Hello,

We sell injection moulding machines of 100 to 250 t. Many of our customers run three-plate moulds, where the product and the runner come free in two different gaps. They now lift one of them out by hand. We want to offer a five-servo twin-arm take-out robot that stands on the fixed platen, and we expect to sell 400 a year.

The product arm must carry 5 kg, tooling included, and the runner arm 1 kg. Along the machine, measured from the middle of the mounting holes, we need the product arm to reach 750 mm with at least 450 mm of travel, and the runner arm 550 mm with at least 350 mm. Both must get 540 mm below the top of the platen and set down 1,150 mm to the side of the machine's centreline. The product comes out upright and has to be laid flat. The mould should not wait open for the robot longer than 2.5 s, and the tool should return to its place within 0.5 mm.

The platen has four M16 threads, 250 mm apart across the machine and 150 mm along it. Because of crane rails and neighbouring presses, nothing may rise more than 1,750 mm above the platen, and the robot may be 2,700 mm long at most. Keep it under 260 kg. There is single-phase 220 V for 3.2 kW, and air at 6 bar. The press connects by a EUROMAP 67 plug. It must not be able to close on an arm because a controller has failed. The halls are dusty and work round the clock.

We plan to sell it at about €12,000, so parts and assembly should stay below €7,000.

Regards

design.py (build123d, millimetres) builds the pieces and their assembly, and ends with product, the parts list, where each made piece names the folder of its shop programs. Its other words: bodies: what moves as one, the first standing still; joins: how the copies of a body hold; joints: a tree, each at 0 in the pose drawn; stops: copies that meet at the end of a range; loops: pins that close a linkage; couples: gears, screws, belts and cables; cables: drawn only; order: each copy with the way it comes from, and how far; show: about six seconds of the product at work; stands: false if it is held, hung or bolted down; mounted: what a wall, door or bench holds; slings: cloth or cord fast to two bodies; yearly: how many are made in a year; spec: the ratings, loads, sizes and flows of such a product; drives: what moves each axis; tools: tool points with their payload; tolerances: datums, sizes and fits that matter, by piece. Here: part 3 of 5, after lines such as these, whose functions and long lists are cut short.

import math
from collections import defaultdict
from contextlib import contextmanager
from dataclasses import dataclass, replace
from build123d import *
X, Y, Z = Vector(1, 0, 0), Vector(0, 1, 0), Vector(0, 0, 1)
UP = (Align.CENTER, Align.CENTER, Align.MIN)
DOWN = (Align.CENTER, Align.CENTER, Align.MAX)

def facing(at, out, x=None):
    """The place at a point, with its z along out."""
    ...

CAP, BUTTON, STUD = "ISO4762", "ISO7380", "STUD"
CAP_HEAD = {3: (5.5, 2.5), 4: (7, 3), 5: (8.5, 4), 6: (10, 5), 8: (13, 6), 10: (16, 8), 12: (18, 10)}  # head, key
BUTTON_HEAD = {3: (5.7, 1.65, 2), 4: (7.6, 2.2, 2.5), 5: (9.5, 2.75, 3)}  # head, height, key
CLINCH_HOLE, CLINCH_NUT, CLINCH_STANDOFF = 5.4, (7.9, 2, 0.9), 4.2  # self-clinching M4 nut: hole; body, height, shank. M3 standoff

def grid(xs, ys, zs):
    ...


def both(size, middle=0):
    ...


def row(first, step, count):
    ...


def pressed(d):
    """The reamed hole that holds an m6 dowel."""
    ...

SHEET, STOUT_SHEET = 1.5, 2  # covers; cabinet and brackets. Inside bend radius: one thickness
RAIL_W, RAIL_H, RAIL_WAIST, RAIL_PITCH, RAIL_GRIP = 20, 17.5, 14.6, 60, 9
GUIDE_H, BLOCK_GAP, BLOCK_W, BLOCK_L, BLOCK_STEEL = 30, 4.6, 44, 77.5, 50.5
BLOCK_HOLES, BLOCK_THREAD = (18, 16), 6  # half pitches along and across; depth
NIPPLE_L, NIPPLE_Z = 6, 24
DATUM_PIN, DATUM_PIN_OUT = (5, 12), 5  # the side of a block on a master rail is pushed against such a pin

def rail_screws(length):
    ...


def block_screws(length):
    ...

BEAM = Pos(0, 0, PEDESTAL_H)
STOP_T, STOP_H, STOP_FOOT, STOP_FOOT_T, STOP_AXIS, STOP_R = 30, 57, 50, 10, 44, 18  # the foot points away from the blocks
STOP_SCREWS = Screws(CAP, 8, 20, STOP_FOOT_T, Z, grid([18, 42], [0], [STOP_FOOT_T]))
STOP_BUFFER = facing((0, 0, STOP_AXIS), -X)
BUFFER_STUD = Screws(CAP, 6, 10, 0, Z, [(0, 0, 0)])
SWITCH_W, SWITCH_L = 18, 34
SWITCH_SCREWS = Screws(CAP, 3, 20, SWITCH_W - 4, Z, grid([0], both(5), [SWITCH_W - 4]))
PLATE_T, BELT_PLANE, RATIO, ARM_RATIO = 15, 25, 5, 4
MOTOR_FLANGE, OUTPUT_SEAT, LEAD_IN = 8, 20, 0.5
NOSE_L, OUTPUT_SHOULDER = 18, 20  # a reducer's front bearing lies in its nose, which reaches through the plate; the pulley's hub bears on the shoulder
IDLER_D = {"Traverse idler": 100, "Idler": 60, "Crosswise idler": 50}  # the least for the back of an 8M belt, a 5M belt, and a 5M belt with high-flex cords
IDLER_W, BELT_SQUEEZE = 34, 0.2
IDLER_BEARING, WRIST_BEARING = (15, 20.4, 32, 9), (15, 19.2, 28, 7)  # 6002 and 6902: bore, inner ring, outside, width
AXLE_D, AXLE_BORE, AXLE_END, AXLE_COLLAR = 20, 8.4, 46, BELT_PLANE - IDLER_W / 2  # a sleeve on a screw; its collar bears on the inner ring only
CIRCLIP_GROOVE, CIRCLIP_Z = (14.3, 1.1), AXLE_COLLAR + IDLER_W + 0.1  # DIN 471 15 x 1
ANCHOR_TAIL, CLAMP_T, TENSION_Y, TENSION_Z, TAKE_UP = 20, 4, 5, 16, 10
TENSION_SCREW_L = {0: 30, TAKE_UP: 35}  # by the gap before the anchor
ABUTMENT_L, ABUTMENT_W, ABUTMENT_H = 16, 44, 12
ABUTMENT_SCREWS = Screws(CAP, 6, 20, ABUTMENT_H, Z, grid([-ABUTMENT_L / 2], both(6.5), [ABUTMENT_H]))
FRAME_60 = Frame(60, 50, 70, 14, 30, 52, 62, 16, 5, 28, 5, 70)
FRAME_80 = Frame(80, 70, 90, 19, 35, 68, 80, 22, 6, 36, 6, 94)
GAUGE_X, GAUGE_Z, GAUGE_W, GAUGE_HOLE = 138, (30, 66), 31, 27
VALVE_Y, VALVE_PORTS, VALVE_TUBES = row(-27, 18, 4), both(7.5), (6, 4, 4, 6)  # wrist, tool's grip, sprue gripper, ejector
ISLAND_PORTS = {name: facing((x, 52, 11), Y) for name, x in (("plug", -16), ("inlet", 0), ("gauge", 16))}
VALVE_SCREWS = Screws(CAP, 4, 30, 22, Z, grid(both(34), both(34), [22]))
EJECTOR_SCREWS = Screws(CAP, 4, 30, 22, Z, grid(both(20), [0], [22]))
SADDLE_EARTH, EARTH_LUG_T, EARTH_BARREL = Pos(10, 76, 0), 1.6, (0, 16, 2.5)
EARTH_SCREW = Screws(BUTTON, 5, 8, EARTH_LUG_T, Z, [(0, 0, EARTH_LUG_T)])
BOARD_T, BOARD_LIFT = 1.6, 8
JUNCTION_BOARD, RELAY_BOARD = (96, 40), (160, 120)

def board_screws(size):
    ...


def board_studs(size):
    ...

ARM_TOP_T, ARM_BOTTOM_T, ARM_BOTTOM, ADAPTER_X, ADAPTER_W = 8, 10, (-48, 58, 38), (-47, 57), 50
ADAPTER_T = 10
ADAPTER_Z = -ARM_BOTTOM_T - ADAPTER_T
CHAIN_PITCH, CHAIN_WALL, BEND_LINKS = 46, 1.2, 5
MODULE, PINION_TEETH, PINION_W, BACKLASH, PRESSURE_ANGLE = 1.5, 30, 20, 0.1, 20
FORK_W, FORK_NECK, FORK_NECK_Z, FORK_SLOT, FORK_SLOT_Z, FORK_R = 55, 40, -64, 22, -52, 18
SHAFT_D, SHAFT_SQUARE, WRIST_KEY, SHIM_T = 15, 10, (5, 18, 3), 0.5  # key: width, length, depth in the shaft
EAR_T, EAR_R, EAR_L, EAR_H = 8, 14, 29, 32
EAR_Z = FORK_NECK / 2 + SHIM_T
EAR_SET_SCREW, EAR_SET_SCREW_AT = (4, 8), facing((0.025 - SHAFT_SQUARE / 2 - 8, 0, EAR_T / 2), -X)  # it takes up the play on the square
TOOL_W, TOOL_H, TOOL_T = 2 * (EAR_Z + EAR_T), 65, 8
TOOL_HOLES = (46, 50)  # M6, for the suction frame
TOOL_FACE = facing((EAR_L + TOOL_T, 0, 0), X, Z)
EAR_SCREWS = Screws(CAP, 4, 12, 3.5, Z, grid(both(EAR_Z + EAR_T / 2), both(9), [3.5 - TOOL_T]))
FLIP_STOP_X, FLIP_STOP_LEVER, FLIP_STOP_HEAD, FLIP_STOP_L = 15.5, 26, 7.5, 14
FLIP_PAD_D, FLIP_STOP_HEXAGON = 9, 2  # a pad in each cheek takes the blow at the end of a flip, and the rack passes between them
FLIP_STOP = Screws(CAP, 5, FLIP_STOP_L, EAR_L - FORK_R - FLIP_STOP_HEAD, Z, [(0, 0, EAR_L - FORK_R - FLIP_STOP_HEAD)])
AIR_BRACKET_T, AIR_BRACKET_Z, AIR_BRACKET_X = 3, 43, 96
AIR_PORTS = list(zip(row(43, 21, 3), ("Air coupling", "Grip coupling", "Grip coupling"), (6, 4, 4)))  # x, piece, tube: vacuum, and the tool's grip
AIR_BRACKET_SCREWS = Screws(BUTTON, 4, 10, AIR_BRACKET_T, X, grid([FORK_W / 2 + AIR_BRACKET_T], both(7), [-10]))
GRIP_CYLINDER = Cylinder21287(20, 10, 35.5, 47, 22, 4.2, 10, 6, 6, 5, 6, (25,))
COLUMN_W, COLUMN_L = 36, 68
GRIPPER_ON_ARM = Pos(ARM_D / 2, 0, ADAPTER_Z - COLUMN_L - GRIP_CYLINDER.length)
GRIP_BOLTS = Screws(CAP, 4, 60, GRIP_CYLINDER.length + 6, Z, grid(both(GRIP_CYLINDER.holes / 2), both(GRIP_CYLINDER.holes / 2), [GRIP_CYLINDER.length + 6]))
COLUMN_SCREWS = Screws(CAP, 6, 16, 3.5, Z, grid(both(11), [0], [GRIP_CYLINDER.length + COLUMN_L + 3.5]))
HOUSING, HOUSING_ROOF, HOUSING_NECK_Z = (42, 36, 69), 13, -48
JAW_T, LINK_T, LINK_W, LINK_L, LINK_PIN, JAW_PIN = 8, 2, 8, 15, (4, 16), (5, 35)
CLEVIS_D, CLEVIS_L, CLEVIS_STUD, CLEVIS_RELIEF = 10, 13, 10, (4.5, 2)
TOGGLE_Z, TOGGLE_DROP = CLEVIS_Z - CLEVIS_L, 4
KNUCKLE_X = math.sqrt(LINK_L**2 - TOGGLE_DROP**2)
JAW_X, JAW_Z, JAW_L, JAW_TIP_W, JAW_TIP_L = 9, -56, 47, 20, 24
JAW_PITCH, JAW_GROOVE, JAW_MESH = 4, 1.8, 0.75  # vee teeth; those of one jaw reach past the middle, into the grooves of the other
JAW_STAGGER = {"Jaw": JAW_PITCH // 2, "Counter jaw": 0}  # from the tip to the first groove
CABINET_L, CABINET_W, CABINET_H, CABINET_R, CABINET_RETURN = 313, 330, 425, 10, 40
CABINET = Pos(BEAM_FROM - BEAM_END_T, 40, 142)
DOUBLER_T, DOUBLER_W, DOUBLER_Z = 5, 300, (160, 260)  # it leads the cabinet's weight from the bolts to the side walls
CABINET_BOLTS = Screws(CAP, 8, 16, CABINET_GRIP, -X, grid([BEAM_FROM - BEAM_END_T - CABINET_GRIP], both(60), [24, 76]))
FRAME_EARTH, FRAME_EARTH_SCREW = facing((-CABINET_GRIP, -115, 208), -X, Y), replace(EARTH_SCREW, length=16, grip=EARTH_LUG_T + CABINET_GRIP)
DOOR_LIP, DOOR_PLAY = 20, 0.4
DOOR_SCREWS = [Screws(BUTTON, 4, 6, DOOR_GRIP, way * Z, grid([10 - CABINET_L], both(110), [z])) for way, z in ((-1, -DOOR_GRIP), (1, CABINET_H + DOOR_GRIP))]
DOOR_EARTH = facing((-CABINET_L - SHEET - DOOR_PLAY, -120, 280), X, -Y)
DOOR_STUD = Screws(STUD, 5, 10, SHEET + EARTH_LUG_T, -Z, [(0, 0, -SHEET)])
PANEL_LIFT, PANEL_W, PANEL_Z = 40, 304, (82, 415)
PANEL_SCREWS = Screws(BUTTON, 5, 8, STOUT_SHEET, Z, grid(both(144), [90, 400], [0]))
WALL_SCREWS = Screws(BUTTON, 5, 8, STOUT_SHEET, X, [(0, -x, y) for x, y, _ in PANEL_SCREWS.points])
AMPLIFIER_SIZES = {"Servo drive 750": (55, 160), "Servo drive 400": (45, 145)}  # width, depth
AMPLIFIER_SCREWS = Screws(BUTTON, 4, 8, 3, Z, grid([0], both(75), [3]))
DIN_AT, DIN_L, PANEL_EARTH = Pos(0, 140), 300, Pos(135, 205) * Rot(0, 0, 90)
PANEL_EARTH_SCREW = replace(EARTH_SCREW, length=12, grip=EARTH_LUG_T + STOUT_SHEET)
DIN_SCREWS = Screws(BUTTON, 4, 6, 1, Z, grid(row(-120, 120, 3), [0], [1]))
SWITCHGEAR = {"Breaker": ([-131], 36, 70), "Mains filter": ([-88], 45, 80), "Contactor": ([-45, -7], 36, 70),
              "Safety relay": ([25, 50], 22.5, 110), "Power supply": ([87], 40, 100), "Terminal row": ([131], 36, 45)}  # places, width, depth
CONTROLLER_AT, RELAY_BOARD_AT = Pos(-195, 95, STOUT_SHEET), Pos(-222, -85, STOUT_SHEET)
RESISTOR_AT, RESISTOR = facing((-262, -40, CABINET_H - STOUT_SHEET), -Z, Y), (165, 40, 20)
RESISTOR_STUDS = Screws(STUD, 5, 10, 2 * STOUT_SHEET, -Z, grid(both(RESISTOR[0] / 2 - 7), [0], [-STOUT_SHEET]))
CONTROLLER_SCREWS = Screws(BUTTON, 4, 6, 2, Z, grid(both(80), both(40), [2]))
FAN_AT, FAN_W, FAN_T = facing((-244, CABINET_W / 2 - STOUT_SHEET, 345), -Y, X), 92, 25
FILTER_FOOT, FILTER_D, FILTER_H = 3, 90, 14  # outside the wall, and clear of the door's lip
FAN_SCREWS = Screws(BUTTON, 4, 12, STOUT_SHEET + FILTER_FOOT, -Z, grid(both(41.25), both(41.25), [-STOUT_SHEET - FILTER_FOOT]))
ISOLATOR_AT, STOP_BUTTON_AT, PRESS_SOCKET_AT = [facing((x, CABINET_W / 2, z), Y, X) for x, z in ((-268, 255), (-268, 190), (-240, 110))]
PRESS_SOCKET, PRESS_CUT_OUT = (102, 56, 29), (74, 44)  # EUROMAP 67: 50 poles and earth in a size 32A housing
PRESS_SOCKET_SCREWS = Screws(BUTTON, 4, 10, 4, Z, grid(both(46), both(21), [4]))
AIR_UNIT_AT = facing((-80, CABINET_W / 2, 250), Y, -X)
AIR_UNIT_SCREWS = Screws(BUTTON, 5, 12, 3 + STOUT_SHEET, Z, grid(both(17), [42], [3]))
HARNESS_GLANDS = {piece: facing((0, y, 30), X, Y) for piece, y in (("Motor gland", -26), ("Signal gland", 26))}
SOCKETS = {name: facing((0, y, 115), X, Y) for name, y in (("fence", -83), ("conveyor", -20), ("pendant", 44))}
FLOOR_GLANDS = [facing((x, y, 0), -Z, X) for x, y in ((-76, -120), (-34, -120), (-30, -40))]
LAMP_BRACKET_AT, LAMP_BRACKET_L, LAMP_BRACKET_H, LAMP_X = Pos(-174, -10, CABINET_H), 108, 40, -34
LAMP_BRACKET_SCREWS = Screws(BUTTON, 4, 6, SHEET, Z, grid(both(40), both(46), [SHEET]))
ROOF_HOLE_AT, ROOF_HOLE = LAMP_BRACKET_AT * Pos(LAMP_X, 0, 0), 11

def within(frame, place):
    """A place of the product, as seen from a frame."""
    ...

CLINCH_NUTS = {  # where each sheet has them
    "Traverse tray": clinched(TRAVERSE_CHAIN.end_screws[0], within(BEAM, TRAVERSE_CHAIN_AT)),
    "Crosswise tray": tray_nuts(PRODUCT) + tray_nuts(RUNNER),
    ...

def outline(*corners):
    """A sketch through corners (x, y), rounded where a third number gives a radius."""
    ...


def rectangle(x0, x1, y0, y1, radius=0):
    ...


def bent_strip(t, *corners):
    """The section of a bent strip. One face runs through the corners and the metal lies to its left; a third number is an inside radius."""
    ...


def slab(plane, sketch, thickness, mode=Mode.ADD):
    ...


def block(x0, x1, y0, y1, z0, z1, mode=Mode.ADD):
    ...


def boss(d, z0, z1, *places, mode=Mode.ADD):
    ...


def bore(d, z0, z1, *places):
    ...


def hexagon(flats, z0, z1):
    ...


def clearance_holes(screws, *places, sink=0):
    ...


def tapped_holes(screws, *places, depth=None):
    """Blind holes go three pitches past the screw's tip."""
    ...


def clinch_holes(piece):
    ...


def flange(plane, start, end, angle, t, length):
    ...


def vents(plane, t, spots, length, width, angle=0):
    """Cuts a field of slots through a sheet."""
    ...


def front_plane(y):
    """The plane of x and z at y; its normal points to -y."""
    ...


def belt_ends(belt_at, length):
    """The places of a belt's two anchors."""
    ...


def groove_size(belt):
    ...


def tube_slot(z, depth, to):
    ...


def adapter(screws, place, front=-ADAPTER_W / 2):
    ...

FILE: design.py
def make_wrist_shaft():
    width, length, depth = WRIST_KEY
    with BuildPart() as shaft:
        boss(SHAFT_D - 0.01, -EAR_Z, EAR_Z)
        block(*both(SHAFT_SQUARE / 2 - 0.025), *both(SHAFT_SQUARE / 2 - 0.025), *both(EAR_Z + EAR_T))
        vents(Plane.YZ.offset(SHAFT_D / 2 - depth), depth, [(0, 0)], length, width, 90)
    return shaft.part


def make_pinion_spacer():
    with BuildPart() as spacer:
        boss(WRIST_BEARING[1] - 0.2, 0, FORK_NECK / 2 - WRIST_BEARING[3] - PINION_W / 2)
        bore(SHAFT_D + 0.2, 0, FORK_NECK)
    return spacer.part


def make_wrist_ear():
    with BuildPart() as ear:
        slab(Plane.XY, outline((-EAR_R, -EAR_R + 1, EAR_R - 2), (EAR_L, -EAR_H / 2), (EAR_L, EAR_H / 2), (-EAR_R, EAR_R - 1, EAR_R - 2)), EAR_T)
        block(*both(SHAFT_SQUARE / 2), *both(SHAFT_SQUARE / 2), 0, EAR_T, Mode.SUBTRACT)
        tapped_holes(EAR_SCREWS, Pos(0, 0, -EAR_Z) * TOOL_FACE)
        bore(EAR_SET_SCREW[0], -EAR_SET_SCREW[1] - 1, EAR_R, EAR_SET_SCREW_AT)
    return ear.part


def make_tool_plate():
    with BuildPart() as plate:
        slab(Plane.XY, rectangle(*both(TOOL_W / 2 + 1), *both(TOOL_H / 2), 3), -TOOL_T)
        clearance_holes(EAR_SCREWS, sink=TOOL_T)
        bore(6, -TOOL_T, 0, *[Pos(point) for point in grid(both(TOOL_HOLES[0] / 2), both(TOOL_HOLES[1] / 2), [0])])
        bore(14, -TOOL_T, 0)  # for the suction frame's spigot
    return plate.part


def make_air_bracket():
    with BuildPart() as bracket:
        slab(front_plane(13), bent_strip(AIR_BRACKET_T, (AIR_BRACKET_X, AIR_BRACKET_Z + AIR_BRACKET_T), (FORK_W / 2, AIR_BRACKET_Z + AIR_BRACKET_T), (FORK_W / 2, -18)), 26)
        clearance_holes(AIR_BRACKET_SCREWS)
        bore(12.5, 0, AIR_BRACKET_T, *[Pos(x, 0, AIR_BRACKET_Z) for x, _, _ in AIR_PORTS])
    return bracket.part


# ---------------------------------------------------------------- sprue gripper


def make_gripper_adapter():
    with BuildPart() as plate:
        add(adapter(COLUMN_SCREWS, GRIPPER_ON_ARM))
        tube_slot(ADAPTER_Z, ADAPTER_T, ADAPTER_W)
    return plate.part


def make_gripper_column():
    with BuildPart() as column:
        slab(Plane.XY.offset(GRIP_CYLINDER.length), rectangle(*both(COLUMN_W / 2), *both(COLUMN_W / 2), 3), COLUMN_L)
        clearance_holes(GRIP_BOLTS, sink=COLUMN_L)
        tapped_holes(COLUMN_SCREWS)
    return column.part


def make_gripper_housing():
    width, depth, height = HOUSING
    wide, narrow = JAW_T / 2 + 2 * LINK_T + 0.5, JAW_T / 2 + 0.15
    slot = [(wide, -HOUSING_ROOF, 3.2), (wide, HOUSING_NECK_Z, 3.2), (narrow, HOUSING_NECK_Z), (narrow, -height - 1)]
    with BuildPart() as housing:
        slab(front_plane(depth / 2), outline((-width / 2, -height, 16), (width / 2, -height, 16), (width / 2, 0), (-width / 2, 0)), depth)
        slab(Plane.YZ.offset(-width / 2), outline(*slot, *[(-y, *rest) for y, *rest in slot[::-1]]), width, Mode.SUBTRACT)
        bore(CLEVIS_D + 1, -HOUSING_ROOF - 2, 0)
        bore(pressed(JAW_PIN[0]), -depth, depth, *[facing((x, 0, JAW_Z), Y) for x in both(JAW_X)])
        tapped_holes(GRIP_BOLTS)
    return housing.part


def make_clevis():
    with BuildPart() as clevis:
        boss(CLEVIS_D, -CLEVIS_L - 4.5, 0)
        boss(CLEVIS_RELIEF[0], 0, CLEVIS_RELIEF[1])
        boss(GRIP_CYLINDER.rod_thread, CLEVIS_RELIEF[1], CLEVIS_STUD)
        chamfer(clevis.edges().filter_by(GeomType.CIRCLE).sort_by(Axis.Z)[-1], 0.7)
        for way in (-1, 1):
            block(-CLEVIS_D, CLEVIS_D, way * JAW_T / 2, way * CLEVIS_D, -CLEVIS_L - 5, -3, Mode.SUBTRACT)
        bore(pressed(LINK_PIN[0]), -CLEVIS_D, CLEVIS_D, facing((0, 0, -CLEVIS_L), Y))
    return clevis.part


def make_toggle_link():
    with BuildPart() as link:
        with BuildSketch():
            with Locations((LINK_L / 2, 0)):
                SlotCenterToCenter(LINK_L, LINK_W)
            with Locations((0, 0), (LINK_L, 0)):
                Circle(LINK_PIN[0] / 2 + 0.05, mode=Mode.SUBTRACT)
        extrude(amount=LINK_T)
    return link.part


KNUCKLE = (KNUCKLE_X - JAW_X, TOGGLE_Z - TOGGLE_DROP - JAW_Z)


def jaw_grooves(piece):
    return range(JAW_STAGGER[piece] - JAW_L, JAW_TIP_L - JAW_L + 1, JAW_PITCH)


def gripper_jaw(piece):
    crest, tip, (x, y) = -JAW_X - JAW_MESH, JAW_TIP_L - JAW_L, KNUCKLE
    with BuildPart() as jaw:
        slab(Plane.XY.offset(-JAW_TIP_W / 2), outline((crest, -JAW_L), (crest + 7, -JAW_L, 2), (7, -16, 10), (6.5, 4, 8), (x + 4.5, y + 4.5, 3.5), (x - 4.5, y + 4.5, 3.5),
                                                      (-6.5, 2, 6), (-5.5, tip + 5, 4.5), (crest, tip)), JAW_TIP_W)
        for way in (-1, 1):
            block(-JAW_L, JAW_L, tip + 2, JAW_L, way * JAW_T / 2, way * JAW_TIP_W, Mode.SUBTRACT)
        for z in jaw_grooves(piece):
            slab(Plane.XY.offset(-JAW_TIP_W / 2), outline((crest + JAW_GROOVE, z), (crest, z + JAW_GROOVE), (crest, z - JAW_GROOVE)), JAW_TIP_W, Mode.SUBTRACT)
        bore(JAW_PIN[0] + 0.1, -JAW_T, JAW_T)
        bore(pressed(LINK_PIN[0]), -JAW_T, JAW_T, Pos(x, y, 0))
    return jaw.part


def make_jaw():
    return gripper_jaw("Jaw")


def make_counter_jaw():
    return gripper_jaw("Counter jaw")


# ---------------------------------------------------------------- cabinet


def make_cabinet_shell():
    half = CABINET_W / 2
    front = front_plane(STOUT_SHEET - half)
    with BuildPart() as shell:
        slab(Plane.XY, bent_strip(STOUT_SHEET, (-CABINET_L, -half), (0, -half, CABINET_R - STOUT_SHEET), (0, half, CABINET_R - STOUT_SHEET), (-CABINET_RETURN, half)), CABINET_H)
        vents(front, STOUT_SHEET, [(x, z) for first, z in ((-282, 391), (-150, 35)) for x in row(first, 6.5, 16)], 22, 3, 120)
        clearance_holes(CABINET_BOLTS, within(CABINET, BEAM))
        clearance_holes(FRAME_EARTH_SCREW, FRAME_EARTH)
        clearance_holes(WALL_SCREWS)
        bore(32.3, -STOUT_SHEET, 0, *HARNESS_GLANDS.values())
        bore(20.3, -STOUT_SHEET, 0, *SOCKETS.values())
    return shell.part


def make_cabinet_doubler():
    with BuildPart() as doubler:
        slab(Plane.YZ.offset(-STOUT_SHEET), rectangle(*both(DOUBLER_W / 2), *DOUBLER_Z, 8), -DOUBLER_T)
        clearance_holes(CABINET_BOLTS, within(CABINET, BEAM))
        clearance_holes(FRAME_EARTH_SCREW, FRAME_EARTH)
    return doubler.part


def make_cabinet_back():
    with BuildPart() as back:
        slab(front_plane(CABINET_W / 2), rectangle(-CABINET_L, -CABINET_RETURN, 0, CABINET_H), STOUT_SHEET)
        for y in row(-32, 8, 9):
            vents(Plane(FAN_AT), -STOUT_SHEET, [(0, y)], 2 * round(math.sqrt(42**2 - y**2)), 5)
        clinch_holes("Cabinet back")
        clearance_holes(FAN_SCREWS, FAN_AT)
        clearance_holes(AIR_UNIT_SCREWS, AIR_UNIT_AT)
        bore(22.3, -STOUT_SHEET, 0, STOP_BUTTON_AT, ISOLATOR_AT)
        slab(Plane(PRESS_SOCKET_AT), rectangle(*both(PRESS_CUT_OUT[0] / 2), *both(PRESS_CUT_OUT[1] / 2), 2), -STOUT_SHEET, Mode.SUBTRACT)
    return back.part


def cabinet_lid(z):
    half, radius = CABINET_W / 2 - STOUT_SHEET, CABINET_R - STOUT_SHEET
    slab(Plane.XY.offset(z), outline((-CABINET_L, -half), (-STOUT_SHEET, -half, radius), (-STOUT_SHEET, half, radius), (-CABINET_L, half)), STOUT_SHEET)


def make_cabinet_floor():
    with BuildPart() as floor:
        cabinet_lid(0)
        bore(20.3, -STOUT_SHEET, 0, *FLOOR_GLANDS)
        bore(CLINCH_STANDOFF, -STOUT_SHEET, 0, *board_studs(RELAY_BOARD).seats(RELAY_BOARD_AT))
        clinch_holes("Cabinet floor")
    return floor.part


def make_cabinet_roof():
    with BuildPart() as roof:
        cabinet_lid(CABINET_H - STOUT_SHEET)
        clinch_holes("Cabinet roof")
        bore(ROOF_HOLE, -STOUT_SHEET, 0, ROOF_HOLE_AT)
        bore(RESISTOR_STUDS.d, -STOUT_SHEET, 0, *RESISTOR_STUDS.seats(RESISTOR_AT))
    return roof.part


def make_cabinet_door():
    face = Plane.YZ.offset(-CABINET_L - 2 * SHEET - DOOR_PLAY)
    half, low, high = CABINET_W / 2 + DOOR_PLAY - SHEET, SHEET - DOOR_PLAY, CABINET_H + DOOR_PLAY - SHEET
    with BuildPart() as door:
        slab(face, rectangle(-half, half, low, high), SHEET)
        for start, end in (((-half, low + 1), (-half, high - 1)), ((1 - half, high), (half - 1, high)), ((half, high - 1), (half, low + 1)), ((half - 1, low), (1 - half, low))):
            flange(face, start, end, 90, SHEET, DOOR_LIP)
        for screws in DOOR_SCREWS:
            clearance_holes(screws)
        bore(DOOR_STUD.d, -SHEET, 0, DOOR_EARTH)
    return door.part


def make_mounting_plate():
    with BuildPart() as plate:
        slab(Plane.XY, rectangle(*both(PANEL_W / 2), *PANEL_Z, 4), -STOUT_SHEET)
        clearance_holes(PANEL_SCREWS)
        clinch_holes("Mounting plate")
        clearance_holes(PANEL_EARTH_SCREW, PANEL_EARTH)
    return plate.part


def make_lamp_bracket():
    top = LAMP_BRACKET_H - SHEET
    with BuildPart() as bracket:
        slab(Plane.YZ.offset(-LAMP_BRACKET_L / 2), bent_strip(SHEET, (-55, 0), (-34, 0), (-20, top), (20, top), (34, 0), (55, 0)), LAMP_BRACKET_L)
        clearance_holes(LAMP_BRACKET_SCREWS)
        bore(20.3, top, LAMP_BRACKET_H, Pos(LAMP_X, 0, 0))
    return bracket.part


# ---------------------------------------------------------------- bought parts


def screw(kind, d, length):
    head, height, key = (CAP_HEAD[d][0], d, CAP_HEAD[d][1]) if kind == CAP else BUTTON_HEAD[d]
    crown = [(head / 2, 0.9 * height), (head / 2 - 0.1 * height, height)] if kind == CAP else [(head / 2, 0.15 * height), (0.42 * head, 0.5 * height), (0.21 * head, height)]
    with BuildPart() as part:
        revolve(Plane.XZ * outline((0, -length), (d / 2 - 0.4, -length), (d / 2, 0.4 - length), (d / 2, 0), (head / 2, 0), *crown, (0, height)), Axis.Z)
        with BuildSketch(Plane.XY.offset(height)):
            RegularPolygon(key / 2, 6, major_radius=False)
        extrude(amount=-0.55 * height, mode=Mode.SUBTRACT)
    return part.part


def set_screw(d, length):
    with BuildPart() as part:
        boss(d, -length, 0)
        chamfer(part.edges().sort_by(Axis.Z)[0], 0.6)
        with BuildSketch():
            RegularPolygon(d / 4, 6, major_radius=False)
        extrude(amount=-0.45 * d, mode=Mode.SUBTRACT)
    return part.part


def dowel(d, length):
    with BuildPart() as part:
        boss(d, 0, length)
        chamfer(part.edges().filter_by(GeomType.CIRCLE), d / 10)
    return part.part


def ring(inside, outside, width):
    with BuildPart() as part:
        boss(outside, 0, width)
        bore(inside, 0, width)
    return part.part


def inner_ring(bearing):
    return ring(bearing[0], bearing[1], bearing[3])


def outer_ring(bearing):
    return ring(bearing[1] + 0.2, bearing[2], bearing[3])


def circlip():
    groove = CIRCLIP_GROOVE[0] / 2
    with BuildPart() as clip:
        with BuildSketch():
            with Locations((0, 0.4)):
                Circle(groove + 1.8)
            with Locations((0, -groove - 1.2)):
                Rectangle(9, 4.4)
            Circle(groove, mode=Mode.SUBTRACT)
            Rectangle(2.4, 2 * groove, align=(Align.CENTER, Align.MAX), mode=Mode.SUBTRACT)
            with Locations(*[(x, -groove - 1.6) for x in both(2.9)]):
                Circle(0.85, mode=Mode.SUBTRACT)
        extrude(amount=1)
    return clip.part


def parallel_key():
    with BuildPart() as key:
        with BuildSketch(Plane.YZ.offset(SHAFT_D / 2 - WRIST_KEY[2])):
            SlotOverall(WRIST_KEY[1], WRIST_KEY[0], rotation=90)
        extrude(amount=WRIST_KEY[0])
    return key.part


def standoff(d, flats, length, stud):
    with BuildPart() as part:
        hexagon(flats, 0, length)
        if stud:
            boss(d, -stud, 0)
        bore(d, length - (2 * d if stud else length), length)
    return part.part


def rail_section(play):
    half, waist = RAIL_W / 2 + play, RAIL_WAIST / 2 + play
    corners = [(half, 0), (half, 8), (waist, 10), (waist, 12), (half, 14), (half, RAIL_H - 1 + play), (half - 1, RAIL_H + play)]
    return outline(*corners, *[(-y, z) for y, z in corners[::-1]])


def profile_rail(length):
    with BuildPart() as rail:
        slab(Plane.YZ.offset(-length / 2), rail_section(0), length)
        bore(6, -RAIL_GRIP, 0, *rail_screws(length).seats())
        bore(9.5, 0, RAIL_H, *rail_screws(length).seats())
    return rail.part


def guide_block():
    """Its balls."""
    with BuildPart() as part:
        block(*both(BLOCK_STEEL / 2), *both(BLOCK_W / 2), BLOCK_GAP, GUIDE_H)
        chamfer(part.edges().filter_by(Axis.X).group_by(Axis.Z)[-1], 0.6)
        block(*both(BLOCK_L / 2 - 3), *both(BLOCK_W / 2 - 0.6), BLOCK_GAP, GUIDE_H - 1.2)  # end caps
        block(*both(BLOCK_L / 2), *both(BLOCK_W / 2 - 1.4), BLOCK_GAP, GUIDE_H - 2.2)  # wipers
        boss(6, 0, NIPPLE_L - 3, nipple := facing((BLOCK_L / 2, 0, NIPPLE_Z), X))  # grease nipple
        boss(4.5, 0, NIPPLE_L, nipple)
        slab(Plane.YZ.offset(-BLOCK_L / 2), rail_section(0.1), BLOCK_L, Mode.SUBTRACT)
        tapped_holes(block_screws(12), depth=BLOCK_THREAD)
    return part.part


def rubber_buffer(d, height):
    with BuildPart() as buffer:
        boss(d, 0, height)
        fillet(buffer.edges().filter_by(GeomType.CIRCLE).sort_by(Axis.Z)[-1], 3)
        boss(BUFFER_STUD.d, -BUFFER_STUD.length, 0)
    return buffer.part


def flip_stop():
    with BuildPart() as stop:
        boss(FLIP_STOP.d, -FLIP_STOP.length, 0)
        hexagon(8, 0, FLIP_STOP_HEXAGON)
        boss(FLIP_PAD_D, FLIP_STOP_HEXAGON, FLIP_STOP_HEAD)  # pad, bonded on a collar
    return stop.part


def proximity_switch():
    with BuildPart() as switch:
        block(-8, SWITCH_L - 8, *both(SWITCH_W / 2), 0, SWITCH_W)
        chamfer(switch.edges().filter_by(Axis.X), 0.8)
        clearance_holes(SWITCH_SCREWS, sink=SWITCH_W)
    return switch.part


def servo(frame, length):
    half, corner = frame.size / 2, frame.motor_circle / math.sqrt(8) - 5.6
    with BuildPart() as motor:
        slab(Plane.XY, rectangle(-half, half, -half, half, 5), 22 - length)
        for x, y, _ in grid(both(1), both(1), [0]):  # room for the screws
            block(x * corner, x * half, y * corner, y * half, -length, -MOTOR_FLANGE, Mode.SUBTRACT)
        boss(frame.size - 4, -length, 22 - length)  # encoder cap
        fillet(motor.edges().filter_by(GeomType.CIRCLE).sort_by(Axis.Z)[0], 6)
        boss(frame.motor_pilot, 0, 3)
        block(-11, 11, half - 4, half + 11, -46, -24)  # plug for power and brake
        block(-9, 9, half - 6, half + 9, 7 - length, 25 - length)  # encoder plug
        clearance_holes(frame.motor_screws)
        bore(frame.motor_shaft + 0.1, -50.5, 3)
    return motor.part


def servo_shaft(frame):
    with BuildPart() as shaft:
        boss(frame.motor_shaft, -50, frame.shaft_l)
        chamfer(shaft.edges().sort_by(Axis.Z)[-1], 0.5)
    return shaft.part


def reducer(frame):
    half, back = frame.size / 2, -frame.length
    with BuildPart() as case:
        slab(Plane.XY, rectangle(-half, half, -half, half, 7), back / 2)
        boss(frame.size - 3, back, 0)
        slab(Plane.XY.offset(back), rectangle(-half, half, -half, half, 5), 18)
        boss(frame.pilot - 0.02, 0, NOSE_L)
        chamfer(case.edges().filter_by(GeomType.CIRCLE).sort_by(Axis.Z)[-1], 1)
        bore(frame.shaft + 6.1, -OUTPUT_SEAT, NOSE_L)
        bore(frame.motor_shaft + 14.1, back, -OUTPUT_SEAT)
        bore(frame.motor_shaft + 28, back, back + 19)
        bore(frame.motor_pilot + 0.02, back, back + 3.5)
        bore(9, 0, half, *frame.collar_screw.seats())  # for the key of the collar's screw
        tapped_holes(frame.reducer_screws, Pos(0, 0, PLATE_T))
        tapped_holes(frame.motor_screws, Pos(0, 0, back))
    return case.part


def reducer_input(frame):
    with BuildPart() as hub:
        boss(frame.motor_shaft + 14, 5 - frame.length, -OUTPUT_SEAT - 0.5)
        boss(frame.motor_shaft + 22, 5 - frame.length, 17 - frame.length)  # slit collar
        bore(frame.motor_shaft, -frame.length, frame.shaft_l + 1 - frame.length)
        block(0, frame.size, -0.5, 0.5, -frame.length, frame.shaft_l - frame.length, Mode.SUBTRACT)
        clearance_holes(frame.collar_screw, sink=frame.size)
        tapped_holes(frame.collar_screw, depth=frame.size)
    return hub.part


def reducer_output(frame):
    with BuildPart() as shaft:
        boss(frame.shaft + 6, -OUTPUT_SEAT, OUTPUT_SHOULDER)
        boss(frame.shaft, OUTPUT_SHOULDER, OUTPUT_SHOULDER + frame.output_l)
        chamfer(shaft.edges().sort_by(Axis.Z)[-1], LEAD_IN)
        with BuildSketch(Plane.YZ):
            with Locations((0, OUTPUT_SHOULDER + frame.output_l / 2)):
                SlotOverall(frame.output_l - 4, frame.key, rotation=90)
        extrude(amount=frame.shaft / 2 + 2)
    return shaft.part


def timing_pulley(drive):
    belt, frame = drive.belt, drive.frame
    tips, face = drive.pitch_r - belt.under_pitch, belt.width / 2 + 0.3
    width, depth = groove_size(belt)
    groove = outline((tips + 0.5, -width / 2), (tips + 0.5, width / 2), (tips - depth / 2, 0.42 * width), (tips - depth, 0.2 * width), (tips - depth, -0.2 * width), (tips - depth / 2, -0.42 * width))
    with BuildPart() as pulley:
        with BuildSketch():
            Circle(tips)
            with PolarLocations(0, drive.teeth, 90 + 180 / drive.teeth):
                add(groove, mode=Mode.SUBTRACT)
        extrude(amount=face, both=True)
        boss(2 * tips + 5, face, face + 1.5)
        boss(2 * tips + 5, -face - 1.5, -face)
        boss(frame.shaft + 14, OUTPUT_SHOULDER - PLATE_T - BELT_PLANE, 0)  # hub
        bore(frame.shaft, -BELT_PLANE, BELT_PLANE)
        block(0, frame.shaft / 2 + 2.3, *both(frame.key / 2), *both(BELT_PLANE), Mode.SUBTRACT)
        bore(5, 0, tips + 1, facing((0, 0, 0), -Y))
    return pulley.part

def timing_belt(belt, length):
    """The belt between its anchors."""
    width = groove_size(belt)[0] - 0.2
    tooth = [(-width / 2, -belt.web), (-0.28 * width, -belt.web - belt.tooth), (0.28 * width, -belt.web - belt.tooth), (width / 2, -belt.web)]
    teeth = [(x + dx, y) for x in row(belt.pitch / 2, belt.pitch, length // belt.pitch) for dx, y in tooth]
    with BuildPart() as part:
        slab(Plane.XY.offset(-belt.width / 2), outline((0, 0), (0, -belt.web), *teeth, (length, -belt.web), (length, 0)), belt.width)
    return part.part


def belt_loop(drive):
    """The stretch of that belt which rises over the pulley, and so travels with the drive."""
    web, reach, slack = drive.belt.web, drive.reach, 0.6
    land, centre, idler = drive.pitch_r - drive.belt.under_pitch + slack, Vector(0, -slack), Vector(drive.span, -drive.drop)
    leave = math.degrees(math.atan2(idler.Y + slack, idler.X) + math.acos((land + web + reach) / (idler - centre).length))
    meet = 270 - math.degrees(math.acos(reach / (reach + web)))

    def arc(about, radius, start, end):
        return [about + Vector(radius, 0).rotate(Axis.Z, angle) for angle in (start, (start + end) / 2, end)]

    arcs = [arc(centre, land + web, 90, leave), arc(idler, reach, 180 + leave, meet + 6), arc(idler, reach + web, meet, 180 + leave), arc(centre, land, leave, 90)]
    with BuildPart() as loop:
        with BuildSketch():
            with BuildLine():
                for points in arcs:
                    ThreePointArc(*points)
                Line(arcs[0][2], arcs[1][0])
                Polyline(arcs[1][2], (arcs[1][2].X, arcs[2][0].Y), arcs[2][0])
                Line(arcs[2][2], arcs[3][0])
                Line(arcs[3][2], arcs[0][0])
            make_face()
            mirror(about=Plane.YZ)
        extrude(amount=drive.belt.width / 2, both=True)
    return loop.part


def chain_pivots(chain):
    first, last = round(chain.first / CHAIN_PITCH), round(chain.last / CHAIN_PITCH)
    pivots = [Vector(-chain.first * (1 - k / first), -chain.radius) for k in range(first)]
    pivots += [Vector(0, -chain.radius).rotate(Axis.Z, 180 * k / BEND_LINKS) for k in range(BEND_LINKS)]
    return pivots + [Vector(-chain.last * k / last, chain.radius + chain.rise * (1 - max(1 - k / (last - 1), 0) ** 2)) for k in range(last + 1)]


def energy_chain(chain):
    pivots, high, wide = chain_pivots(chain), chain.height / 2, chain.width / 2 - 0.8
    links = []
    for k, (a, b) in enumerate(zip(pivots, pivots[1:])):
        length = (b - a).length
        with BuildPart() as link:  # the corners on the inside of the bend are cut back
            slab(Plane.XY.offset(-wide), outline((1, -high), (length - 1, -high), (length - 1, -2), (length - 8, high), (8, high), (1, -2)), 2 * wide)
            block(0, length, *both(high - CHAIN_WALL), *both(wide - CHAIN_WALL), Mode.SUBTRACT)
            if k in (0, len(pivots) - 2):  # end links are open over their screws
                block(0, length, 0, -chain.height if k else chain.height, *both(wide - CHAIN_WALL), Mode.SUBTRACT)
        links.append(facing(a, Z, b - a) * link.part)
    with BuildPart() as part:
        add(links)
        for way in (-1, 1):
            boss(chain.height - 2, way * (wide - 0.2), way * chain.width / 2, *[Pos(pivot) for pivot in pivots[1:-1]])
        for screws in chain.end_screws:
            clearance_holes(screws)
    return part.part


def cylinder_ports(cylinder):
    return [facing((0, -cylinder.width / 2, z), -Y, X) for z in (cylinder.port_z, cylinder.length - cylinder.port_z)]


def reed_places(cylinder):
    return [facing((9 - cylinder.width / 2, -cylinder.width / 2, z), -Y, Z) for z in cylinder.reeds]


def cylinder_body(cylinder):
    half = cylinder.width / 2
    with BuildPart() as body:
        slab(Plane.XY, rectangle(-half, half, -half, half, 4), cylinder.length)
        bore(cylinder.through, 0, cylinder.length, *[Pos(point) for point in grid(both(cylinder.holes / 2), both(cylinder.holes / 2), [0])])
        bore(cylinder.bore, 10, cylinder.length - 14)
        bore(cylinder.rod + 0.1, 10, cylinder.length)
        bore(cylinder.port, -6, 0, *cylinder_ports(cylinder))
        slab(Plane(reed_places(cylinder)[0]), rectangle(*both(cylinder.length), -1.5, 1.5), -2, Mode.SUBTRACT)  # groove for the reed switches
    return body.part


def cylinder_rod(cylinder):
    piston = cylinder.length - 14 - cylinder.stroke
    with BuildPart() as rod:
        boss(cylinder.bore - 0.1, 10, piston)
        boss(cylinder.rod, piston, cylinder.length + cylinder.nose)
        bore(cylinder.rod_thread, cylinder.length + cylinder.nose - cylinder.rod - 2, cylinder.length + cylinder.nose)
    return rod.part


def reed_switch():
    with BuildPart() as switch:
        block(-13, 13, -3, 3, 0, 7)
        block(-13, 13, -1.5, 1.5, -2, 0)
    return switch.part


def elbow(thread, tube):
    with BuildPart() as fitting:
        boss(thread, -5, 0)
        hexagon(tube + 5, 0, 4)
        boss(tube + 5, 4, 2 * tube + 6)
        boss(tube + 4.5, 0, 2 * tube + 7, facing((0, 0, tube + 5.5), X))
        bore(tube, 4, 2 * tube + 7, facing((0, 0, tube + 5.5), X))
    return fitting.part


def bulkhead_coupling(tube):
    with BuildPart() as coupling:
        hexagon(16, -6, 0)
        boss(12, 0, 12)
        boss(14, -27, -6)
        boss(7, -48, -27)
        boss(10, -52, -46)
        bore(tube - 1.5, -52, 12)
        bore(tube, 2, 12)
    return coupling.part


def lock_nut(d, flats, height):
    with BuildPart() as nut:
        hexagon(flats, 0, height)
        bore(d, 0, height)
    return nut.part


def nylon_nut():
    with BuildPart() as nut:
        hexagon(7, 0, 3.2)
        boss(6.6, 3.2, 5)
        bore(4, 0, 5)
    return nut.part


def clinch_nut():
    body, height, shank = CLINCH_NUT
    with BuildPart() as nut:
        boss(body, 0, height)
        boss(CLINCH_HOLE, -shank, 0)
        bore(4, -shank, height)
    return nut.part


def clinch_stud(studs):
    with BuildPart() as stud:
        boss(studs.d, 0, studs.length)
        chamfer(stud.edges().sort_by(Axis.Z)[-1], 0.5)
    return stud.part


def plug(d, length=8, head=2):
    with BuildPart() as part:
        boss(d, -length, 0)
        boss(d + 2, 0, head)
    return part.part


def gland(d, *cables):
    with BuildPart() as body:
        boss(d, -10, 0)
        hexagon(d + 5, 0, 6)
        boss(d + 2, 6, d + 5)
        fillet(body.edges().filter_by(GeomType.CIRCLE).sort_by(Axis.Z)[-1], 4)
        for cable, spot in cables:
            bore(cable, -10, d + 5, Pos(spot))
    return body.part


def panel_socket():
    with BuildPart() as socket:
        boss(20, -18, 0)
        boss(25, 0, 3)
        boss(21, 3, 10)
        bore(16, 2, 10)
        block(-1, 1, 7, 9, 2, 10)  # key
    return socket.part


def press_socket():
    (length, width, height), (long, wide) = PRESS_SOCKET, PRESS_CUT_OUT
    with BuildPart() as socket:
        slab(Plane.XY, rectangle(*both(length / 2), *both(width / 2), 4), PRESS_SOCKET_SCREWS.grip)
        slab(Plane.XY, rectangle(*both(long / 2 + 4), *both(width / 2), 5), height)
        slab(Plane.XY, rectangle(*both(long / 2 - 1), *both(wide / 2 - 1), 3), -15)
        slab(Plane.XY.offset(10), rectangle(*both(long / 2), *both(wide / 2 + 2), 3), height, Mode.SUBTRACT)
        for y in both(wide / 4 + 1):  # two inserts of 25 poles
            block(*both(28), *both(7.5, y), 10, height - 4)
        for y in both(width / 2 + 2):  # locking levers
            block(*both(30), *both(2, y), 12, height + 8)
        clearance_holes(PRESS_SOCKET_SCREWS)
    return socket.part


def pressure_switch():
    with BuildPart() as gauge:
        slab(Plane.XY, rectangle(*both(GAUGE_W / 2), *both(GAUGE_W / 2), 2), 4)
        slab(Plane.XY, rectangle(*both(GAUGE_HOLE / 2 - 0.1), *both(GAUGE_HOLE / 2 - 0.1), 1.5), -25)
        block(-12, 12, -2, 12, 3.5, 4, Mode.SUBTRACT)  # display
        boss(5, 4, 4.8, *[Pos(x, -9, 0) for x in row(-9, 9, 3)])
    return gauge.part


def regulator():
    with BuildPart() as body:
        block(-15, 15, -15, 15, -40, -STOUT_SHEET)
        boss(20, -STOUT_SHEET, 9)
        boss(18, 9, 12)
        boss(19.5, 12, 36)
    return body.part


def valve_island():
    with BuildPart() as island:
        block(-40, 40, -40, 40, 0, 22)
        for y, tube in zip(VALVE_Y, VALVE_TUBES):
            block(-30, 30, *both(8.5, y), 22, 49)
            for way in (-1, 1):
                block(16 * way, 30 * way, *both(8, y), 49, 70)  # coils
            boss(tube + 6, 49, 62, *(outlets := [Pos(x, y, 0) for x in VALVE_PORTS]))
            bore(tube, 53, 62, *outlets)
        boss(14, -12, 0, *ISLAND_PORTS.values())
        clearance_holes(VALVE_SCREWS)
    return island.part


def ejector():
    with BuildPart() as body:
        block(-28, 28, -9, 9, 0, 22)
        boss(15, 28, 52, facing((0, 0, 11), X))  # silencer
        boss(12, 22, 34, Pos(-8, 0, 0), Pos(8, 0, 0))
        clearance_holes(EJECTOR_SCREWS)
    return body.part


def earth_lug():
    with BuildPart() as lug:
        slab(Plane.XY, rectangle(-5, 5, -5, 9, 4), EARTH_LUG_T)
        boss(4.5, -10, 0, facing(EARTH_BARREL, Y))
        clearance_holes(EARTH_SCREW)
    return lug.part


def cable_bush(hole, length):
    with BuildPart() as bush:
        boss(hole + 4, 0, 1.5)
        boss(hole - 0.2, -length, 0)
        with Locations((0, 0, -STOUT_SHEET - 0.2)):
            Cone(hole / 2 - 0.2, hole / 2 + 0.45, 1.6, align=DOWN)  # barb
        bore(hole - 2.5, -length, 1.5)
    return bush.part


def servo_amplifier(name):
    width, depth = AMPLIFIER_SIZES[name]
    with BuildPart() as drive:
        block(*both(width / 2), -81, 81, 0, 3)
        block(*both(width / 2), -70, 70, 3, depth)
        for z in row(14, 12, 8):  # heat sink
            block(-width / 2, 12 - width / 2, -70, 70, z, z + 7, Mode.SUBTRACT)
        block(-16, -2, -62, 20, depth, depth + 12)  # mains and motor terminals
        for y in (-45, 0):  # encoder and control sockets
            block(5, 17, *both(16, y), depth, depth + 8)
        block(-15, 15, 45, 60, depth - 1, depth, Mode.SUBTRACT)  # display
        clearance_holes(AMPLIFIER_SCREWS)
    return drive.part


def braking_resistor():
    length, width, height = RESISTOR
    with BuildPart() as resistor:
        block(*both(length / 2), *both(width / 2), 0, STOUT_SHEET)
        block(*both(length / 2 - 15), *both(width / 2), 0, height)
        clearance_holes(RESISTOR_STUDS)
    return resistor.part


def din_rail():
    with BuildPart() as rail:
        half = [(12.5, 1), (12.5, 7.5), (17.5, 7.5), (17.5, 6.5), (13.5, 6.5), (13.5, 0)]
        slab(Plane.YZ.offset(-DIN_L / 2), outline(*half, *[(-y, z) for y, z in half[::-1]]), DIN_L)
        clearance_holes(DIN_SCREWS)
    return rail.part


def din_device(name):
    _, width, depth = SWITCHGEAR[name]
    half = [(17.5, 7.5), (17.5, 6.5), (16, 6.5), (16, 3), (42, 3), (42, 0.7 * depth), (22.5, 0.7 * depth), (22.5, depth)]
    with BuildPart() as device:
        slab(Plane.YZ.offset(-width / 2), outline(*half, *[(-y, z) for y, z in half[::-1]]), width)
        count = int(width // 11)
        bore(5, 0.7 * depth - 6, 0.7 * depth, *[Pos(x, y, 0) for x in row(-5.5 * (count - 1), 11, count) for y in both(33)])  # terminals
    return device.part


def controller():
    with BuildPart() as case:
        block(-87, 87, -50, 50, 0, 2)
        block(-73, 73, -50, 50, 2, 38)
        for x in row(-56, 28, 5):  # one socket for each axis
            block(*both(11, x), 30, 42, 38, 46)
        block(-65, 65, -44, -32, 38, 50)
        clearance_holes(CONTROLLER_SCREWS)
    return case.part


def fan():
    with BuildPart() as part:
        slab(Plane.XY, rectangle(*both(FAN_W / 2), *both(FAN_W / 2), 5), FAN_T)
        bore(88, 0, FAN_T)
        boss(37, 2, FAN_T)
        with Locations((0, 0, FAN_T - 3)):  # the struts stand on the side that it blows to, inside the cabinet
            with PolarLocations(0, 2):
                Box(90, 4, 3, align=UP, rotation=(0, 0, 45))
                Box(90, 4, 3, align=UP, rotation=(0, 0, -45))
        with Locations((0, 0, FAN_T / 2 - 1)):
            with PolarLocations(29, 7):
                Box(25, 22, 1.5, rotation=(40, 0, 0))
        tapped_holes(FAN_SCREWS, depth=FAN_T)
    return part.part


def fan_filter():
    """Drawn in the fan's place. The mat fills the housing behind the lid's slots."""
    lid = -STOUT_SHEET - FILTER_H
    with BuildPart() as part:
        slab(Plane.XY.offset(-STOUT_SHEET), rectangle(*both(FAN_W / 2), *both(FAN_W / 2), 5), -FILTER_FOOT)
        boss(FILTER_D, lid, -STOUT_SHEET)
        for y in row(-32, 8, 9):
            vents(Plane.XY.offset(lid), 2, [(0, y)], 2 * round(math.sqrt(40**2 - y**2)), 5)
        clearance_holes(FAN_SCREWS)
    return part.part


def stop_button():
    with BuildPart() as button:
        boss(22, -22, 0)
        boss(29.5, 0, 11)
        boss(20, 11, 20)
        boss(40, 20, 39)
        fillet(button.edges().filter_by(GeomType.CIRCLE).sort_by(Axis.Z)[-1], 8)
        block(-7.5, 7.5, -7.5, 7.5, -47, -22)  # contacts
    return button.part


def isolator_handle():
    with BuildPart() as handle:
        slab(Plane.XY, rectangle(-24, 24, -24, 24, 4), 8)
        boss(40, 8, 16)
        block(-4, 4, -22, 22, 16, 32)
        bore(7, -5, 5, facing((0, 14, 24), X))  # for a padlock
        boss(22, -20, 0)
    return handle.part


def isolator_body():
    with BuildPart() as body:
        slab(Plane.XY.offset(-10), rectangle(-22, 22, -22, 22, 3), -50)
        bore(22, -20, 0)
    return body.part


def air_unit():
    upright = facing((0, 0, 32), Y, X)
    with BuildPart() as unit:
        block(-26, 26, -20, 50, 0, 3)
        block(-22, 22, -20, 20, 3, 54)
        boss(30, 20, 62, upright)  # knob
        boss(38, -100, -20, upright)  # bowl
        boss(38, 54, 72)  # gauge
        block(22, 62, -20, 20, 12, 52)  # shut-off valve
        block(38, 46, -16, 16, 52, 72)
        bore(7, 30, 50, facing((0, 8, 63), X))  # for a padlock
        boss(15, -36, 76, facing((0, 0, 32), X))  # inlet and outlet
        clearance_holes(AIR_UNIT_SCREWS)
    return unit.part


def lamp_base():
    with BuildPart() as base:
        boss(20, -10, 0)
        boss(28, 0, 5)
        boss(18, 5, 96)
        boss(48, 96, 145)
        chamfer(base.edges().filter_by(GeomType.CIRCLE).filter_by(lambda edge: edge.radius > 20).sort_by(Axis.Z)[0], 5)
        bore(10, -10, 100)
    return base.part


def lamp_lens():
    with BuildPart() as lens:
        boss(50, 145, 225)
        fillet(lens.edges().filter_by(GeomType.CIRCLE).sort_by(Axis.Z)[-1], 4)
        bore(45, 145, 220)
    return lens.part


# ---------------------------------------------------------------- where everything goes, in the order of assembly

PLACES, BODIES = defaultdict(list), defaultdict(list, frame=[])
JOINS, JOINTS, STOPS, COUPLES, DRIVES, LOOPS, SLINGS, ORDER = [], [], [], [], [], [], [], []
OPEN_STEPS = [ORDER]
SCREW_KINDS, BELT_LOOPS = {}, []


def point(place, *local):
    return (place * Pos(*local)).position if local else place.position


def way_of(place, local=Z):
    return (point(place, *local) - point(place)).normalized()


def copy(piece, place, body):
    PLACES[piece].append(place)
    BODIES[body].append(name := f"{piece}-{len(PLACES[piece])}")
    return name


def step(names, way, travel=0):
    """Pieces come in along one way, along a path of several moves, or, with no way, are threaded in."""
    how = {"in_place": "threaded"} if way is None else {"path": way} if isinstance(way, list) else {"from": way, "travel": travel}
    OPEN_STEPS[-1].append({"put": names, **how})
    return names


def fit(piece, place, body, way=Z, travel=80):
    return step([copy(piece, place, body)], way, travel)[0]


def fit_all(piece, places, body, way=Z, travel=80):
    return step([copy(piece, place, body) for place in places], way, travel)


def fasten(screws, body, *places, travel=0):
    piece = f"{'Cap' if screws.kind == CAP else 'Button'} screw M{screws.d}x{screws.length}"
    SCREW_KINDS[piece] = screws.kind, screws.d, screws.length
    seats = [seat for place in places for seat in screws.seats(place)]
    return fit_all(piece, seats, body, way_of(seats[0]), travel or screws.length + 1)


def screw_on(piece, place, screws, body, travel=30, screw_travel=0):
    """A piece that is set down along its z, with its screws."""
    name = fit(piece, place, body, way_of(place), travel)
    fasten(screws, body, place, travel=screw_travel)
    return name


def bolt_on(piece, place, screws, body):
    """A piece on a sheet, with nuts behind it."""
    screw_on(piece, place, screws, body)
    fit_all(f"Nut M{screws.d}", screws.nut_seats(place), body, -way_of(place), 30)


def screw_in(piece, place, body, travel=15):
    return fit(piece, place, body, way_of(place), travel)


def through_panel(piece, nut, place, body, wall, travel=25):
    """A threaded body from the front, and its lock nut from behind."""
    name = screw_in(piece, place, body, travel)
    screw_in(nut, place * Pos(0, 0, -wall) * Rot(180, 0, 0), body, travel + 20)
    return name


def join(how, first, *others):
    JOINS.extend([first, other, how] for other in others)


def joint(name, kind, on, at, axis, **more):
    JOINTS.append({"name": name, "type": kind, "on": on, "moves": name, "at": at, "axis": axis, **more})


@contextmanager
def group(name, way, travel=0):
    OPEN_STEPS.append(steps := [])
    yield
    OPEN_STEPS.pop()
    OPEN_STEPS[-1].append({"group": name, "steps": steps})
    step([f"@{name}"], way, travel)


def fit_sheet(piece, place, body, way=Z, travel=80, *inserts):
    """A sheet with its self-clinching nuts, and with further inserts (piece, seats), pressed in on the bench."""
    with group(f"{piece.lower()} {len(PLACES[piece]) + 1} with inserts", way, travel):
        sheet = fit(piece, place, body)
        join("press", sheet, *[screw_in("Clinch nut M4", place * seat, body, 5) for seat in CLINCH_NUTS.get(piece, [])])
        for insert, seats in inserts:
            join("press", sheet, *fit_all(insert, seats, body, -way_of(seats[0]), 15))
    return sheet


def head_down(seats):
    return [seat * Rot(180, 0, 0) for seat in seats]


def fit_rail(piece, length, place, body):
    screw_on(piece, place, rail_screws(length), body)


def fit_stop(place, body):
    screw_on("Stop block", place, STOP_SCREWS, body, screw_travel=STOP_H + 12)
    screw_in("Long buffer", place * STOP_BUFFER, body, 11)


def fit_pins(plate, places, body):
    join("press", plate, *[screw_in("Dowel 5x12", place * Pos(0, 0, DATUM_PIN_OUT - DATUM_PIN[1]), body) for place in places])


def fit_bearing(size, place, fixed, turning, outer_turns, way):
    inner, outer = copy(f"Bearing {size} inner ring", place, fixed if outer_turns else turning), copy(f"Bearing {size} outer ring", place, turning if outer_turns else fixed)
    step([inner, outer], way, 12)
    return inner, outer


def fit_board(piece, size, place, body, travel=20, standoffs="Board standoff"):
    if standoffs:
        fit_all(standoffs, board_studs(size).seats(place), body, Z, travel)
    fit(piece, place * Pos(0, 0, BOARD_LIFT), body, Z, travel)
    fasten(board_screws(size), body, place, travel=travel)


SERVO_TORQUE = {FRAME_60.size: 1.27, FRAME_80.size: 2.39}  # N m at 3000 rpm; three times that at peak
EFFICIENCY = 0.95


def fit_drive(axis, drive, place, body, travel_way, belt, speed):
    """A whole belt drive. The joint named axis moves the drive along travel_way, as seen from the belt."""
    frame, out, size = drive.frame, way_of(place), drive.frame.size
    gear, motor = place * Pos(0, 0, -PLATE_T), place * Pos(0, 0, -PLATE_T - frame.length) * Rot(0, 0, drive.plugs)
    pulley_body, rotor_body = f"{axis} pulley", f"{axis} rotor"
    with group(f"{axis} gear motor", -out, OUTPUT_SHOULDER + frame.output_l + 5):
        housing, hub, output = step([copy(drive.reducer, gear, body), copy(f"{drive.reducer} input", gear, rotor_body), copy(f"{drive.reducer} output", gear, pulley_body)], Z, 100)
        case, shaft = step([copy(drive.servo, motor, body), copy(f"{drive.servo} shaft", motor, rotor_body)], -out, frame.shaft_l + 5)
        fasten(frame.motor_screws, body, motor)
        fasten(frame.collar_screw, rotor_body, gear, travel=frame.size)
        join("press", housing, screw_in("Collar plug", gear * frame.collar_plug, body))
    join("clamp", hub, shaft)
    fasten(frame.reducer_screws, body, place)
    pulley = fit(drive.pulley, place * Pos(0, 0, BELT_PLANE), pulley_body, out, frame.output_l + 2)
    fit("Set screw M5x8", place * facing((0, -frame.shaft / 2 - 8, BELT_PLANE), -Y), pulley_body, -way_of(place, Y), drive.pitch_r - frame.shaft / 2)
    turn = math.degrees(1 / drive.pitch_r) * travel_way.dot(way_of(place, X))
    for k, head in enumerate(drive.axles.seats(place), 1):
        idler_body, seat = f"{axis} idler {k}", head * Pos(0, 0, -AXLE_END)
        with group(idler_body, out, AXLE_END):
            idler = fit(drive.idler, seat * Pos(0, 0, AXLE_COLLAR), idler_body)
            for z, way in ((AXLE_COLLAR, -out), (AXLE_COLLAR + IDLER_W - IDLER_BEARING[3], out)):
                join("press", idler, fit_bearing(6002, seat * Pos(0, 0, z), body, idler_body, True, way)[1])
            fit("Idler axle", seat, body, -out, AXLE_END + 5)
            fit("Circlip", seat * Pos(0, 0, CIRCLIP_Z), body, out, 10)
        joint(idler_body, "hinge", body, point(seat), out)
        if axis != body:
            COUPLES.append({"follows": idler_body, "drive": axis, "ratio": -math.copysign(math.degrees(2 / IDLER_D[drive.idler]), turn), "between": [idler, belt], "friction": True})
    fasten(drive.axles, body, place)
    joint(pulley_body, "hinge", body, point(place), out)
    joint(rotor_body, "hinge", body, point(motor), out)
    BELT_LOOPS.append((f"{drive.pulley.split()[0]} belt loop", place * Pos(0, 0, BELT_PLANE), body))
    COUPLES.append({"follows": pulley_body, "drive": axis, "ratio": turn, "between": [pulley, belt], "friction": True})
    COUPLES.append({"follows": rotor_body, "drive": pulley_body, "ratio": drive.ratio, "between": [hub, output], "unit": True})
    force = SERVO_TORQUE[size] * drive.ratio * EFFICIENCY * 1000 / drive.pitch_r
    DRIVES.append({"joint": axis, "by": [case, shaft], "rated": 5 * (force // 5), "peak": 15 * (force // 5), "speed": speed, "brake": "Brake" in drive.servo})


def thread_belt(piece, belt, belt_at, length, body, loop_piece, far_end="anchor"):
    """Lays a belt through its drives and into its anchors."""
    size, up = f"{belt.pitch}M", way_of(belt_at, Y)
    ends = belt_ends(belt_at, length)
    for kind, end in zip(("anchor", far_end), ends):
        fit(f"{piece} {kind}", end, body, up, 5)
    step([copy(piece, belt_at, body), *[copy(*entry) for entry in BELT_LOOPS if entry[0] == loop_piece]], None)
    fit_all(f"Belt clamp {size}", ends, body, up, 5)
    fasten(belt.clamp_screws, body, *ends)
    return ends


def take_up(screws, end, body):
    """Screws that draw an anchor until the belt is taut, and their lock nuts."""
    fit_all("Nut M5", [seat * Pos(0, 0, -screws.grip) for seat in screws.seats(end)], body, way_of(end, Y), 20)
    fasten(screws, body, end)


def tension_on_beam(belt, ends, places, gaps, body):
    for end, place, gap in zip(ends, places, gaps):
        screw_on("Abutment", place, ABUTMENT_SCREWS, body)
        screws = belt.tension_screws(TENSION_SCREW_L[gap], ABUTMENT_L + gap, TENSION_Y)
        if gap:
            take_up(screws, end, body)
        else:
            fasten(screws, body, end)


def hang_chain(piece, chain, place, carrier, first_body, last_body):
    """A chain is screwed to two bodies, and rolls between them."""
    name = fit(piece, place, carrier, None)
    for screws, body in zip(chain.end_screws, (first_body, last_body)):
        fasten(screws, body, place)
    SLINGS.append([name, carrier, first_body if carrier == last_body else last_body])
    return name
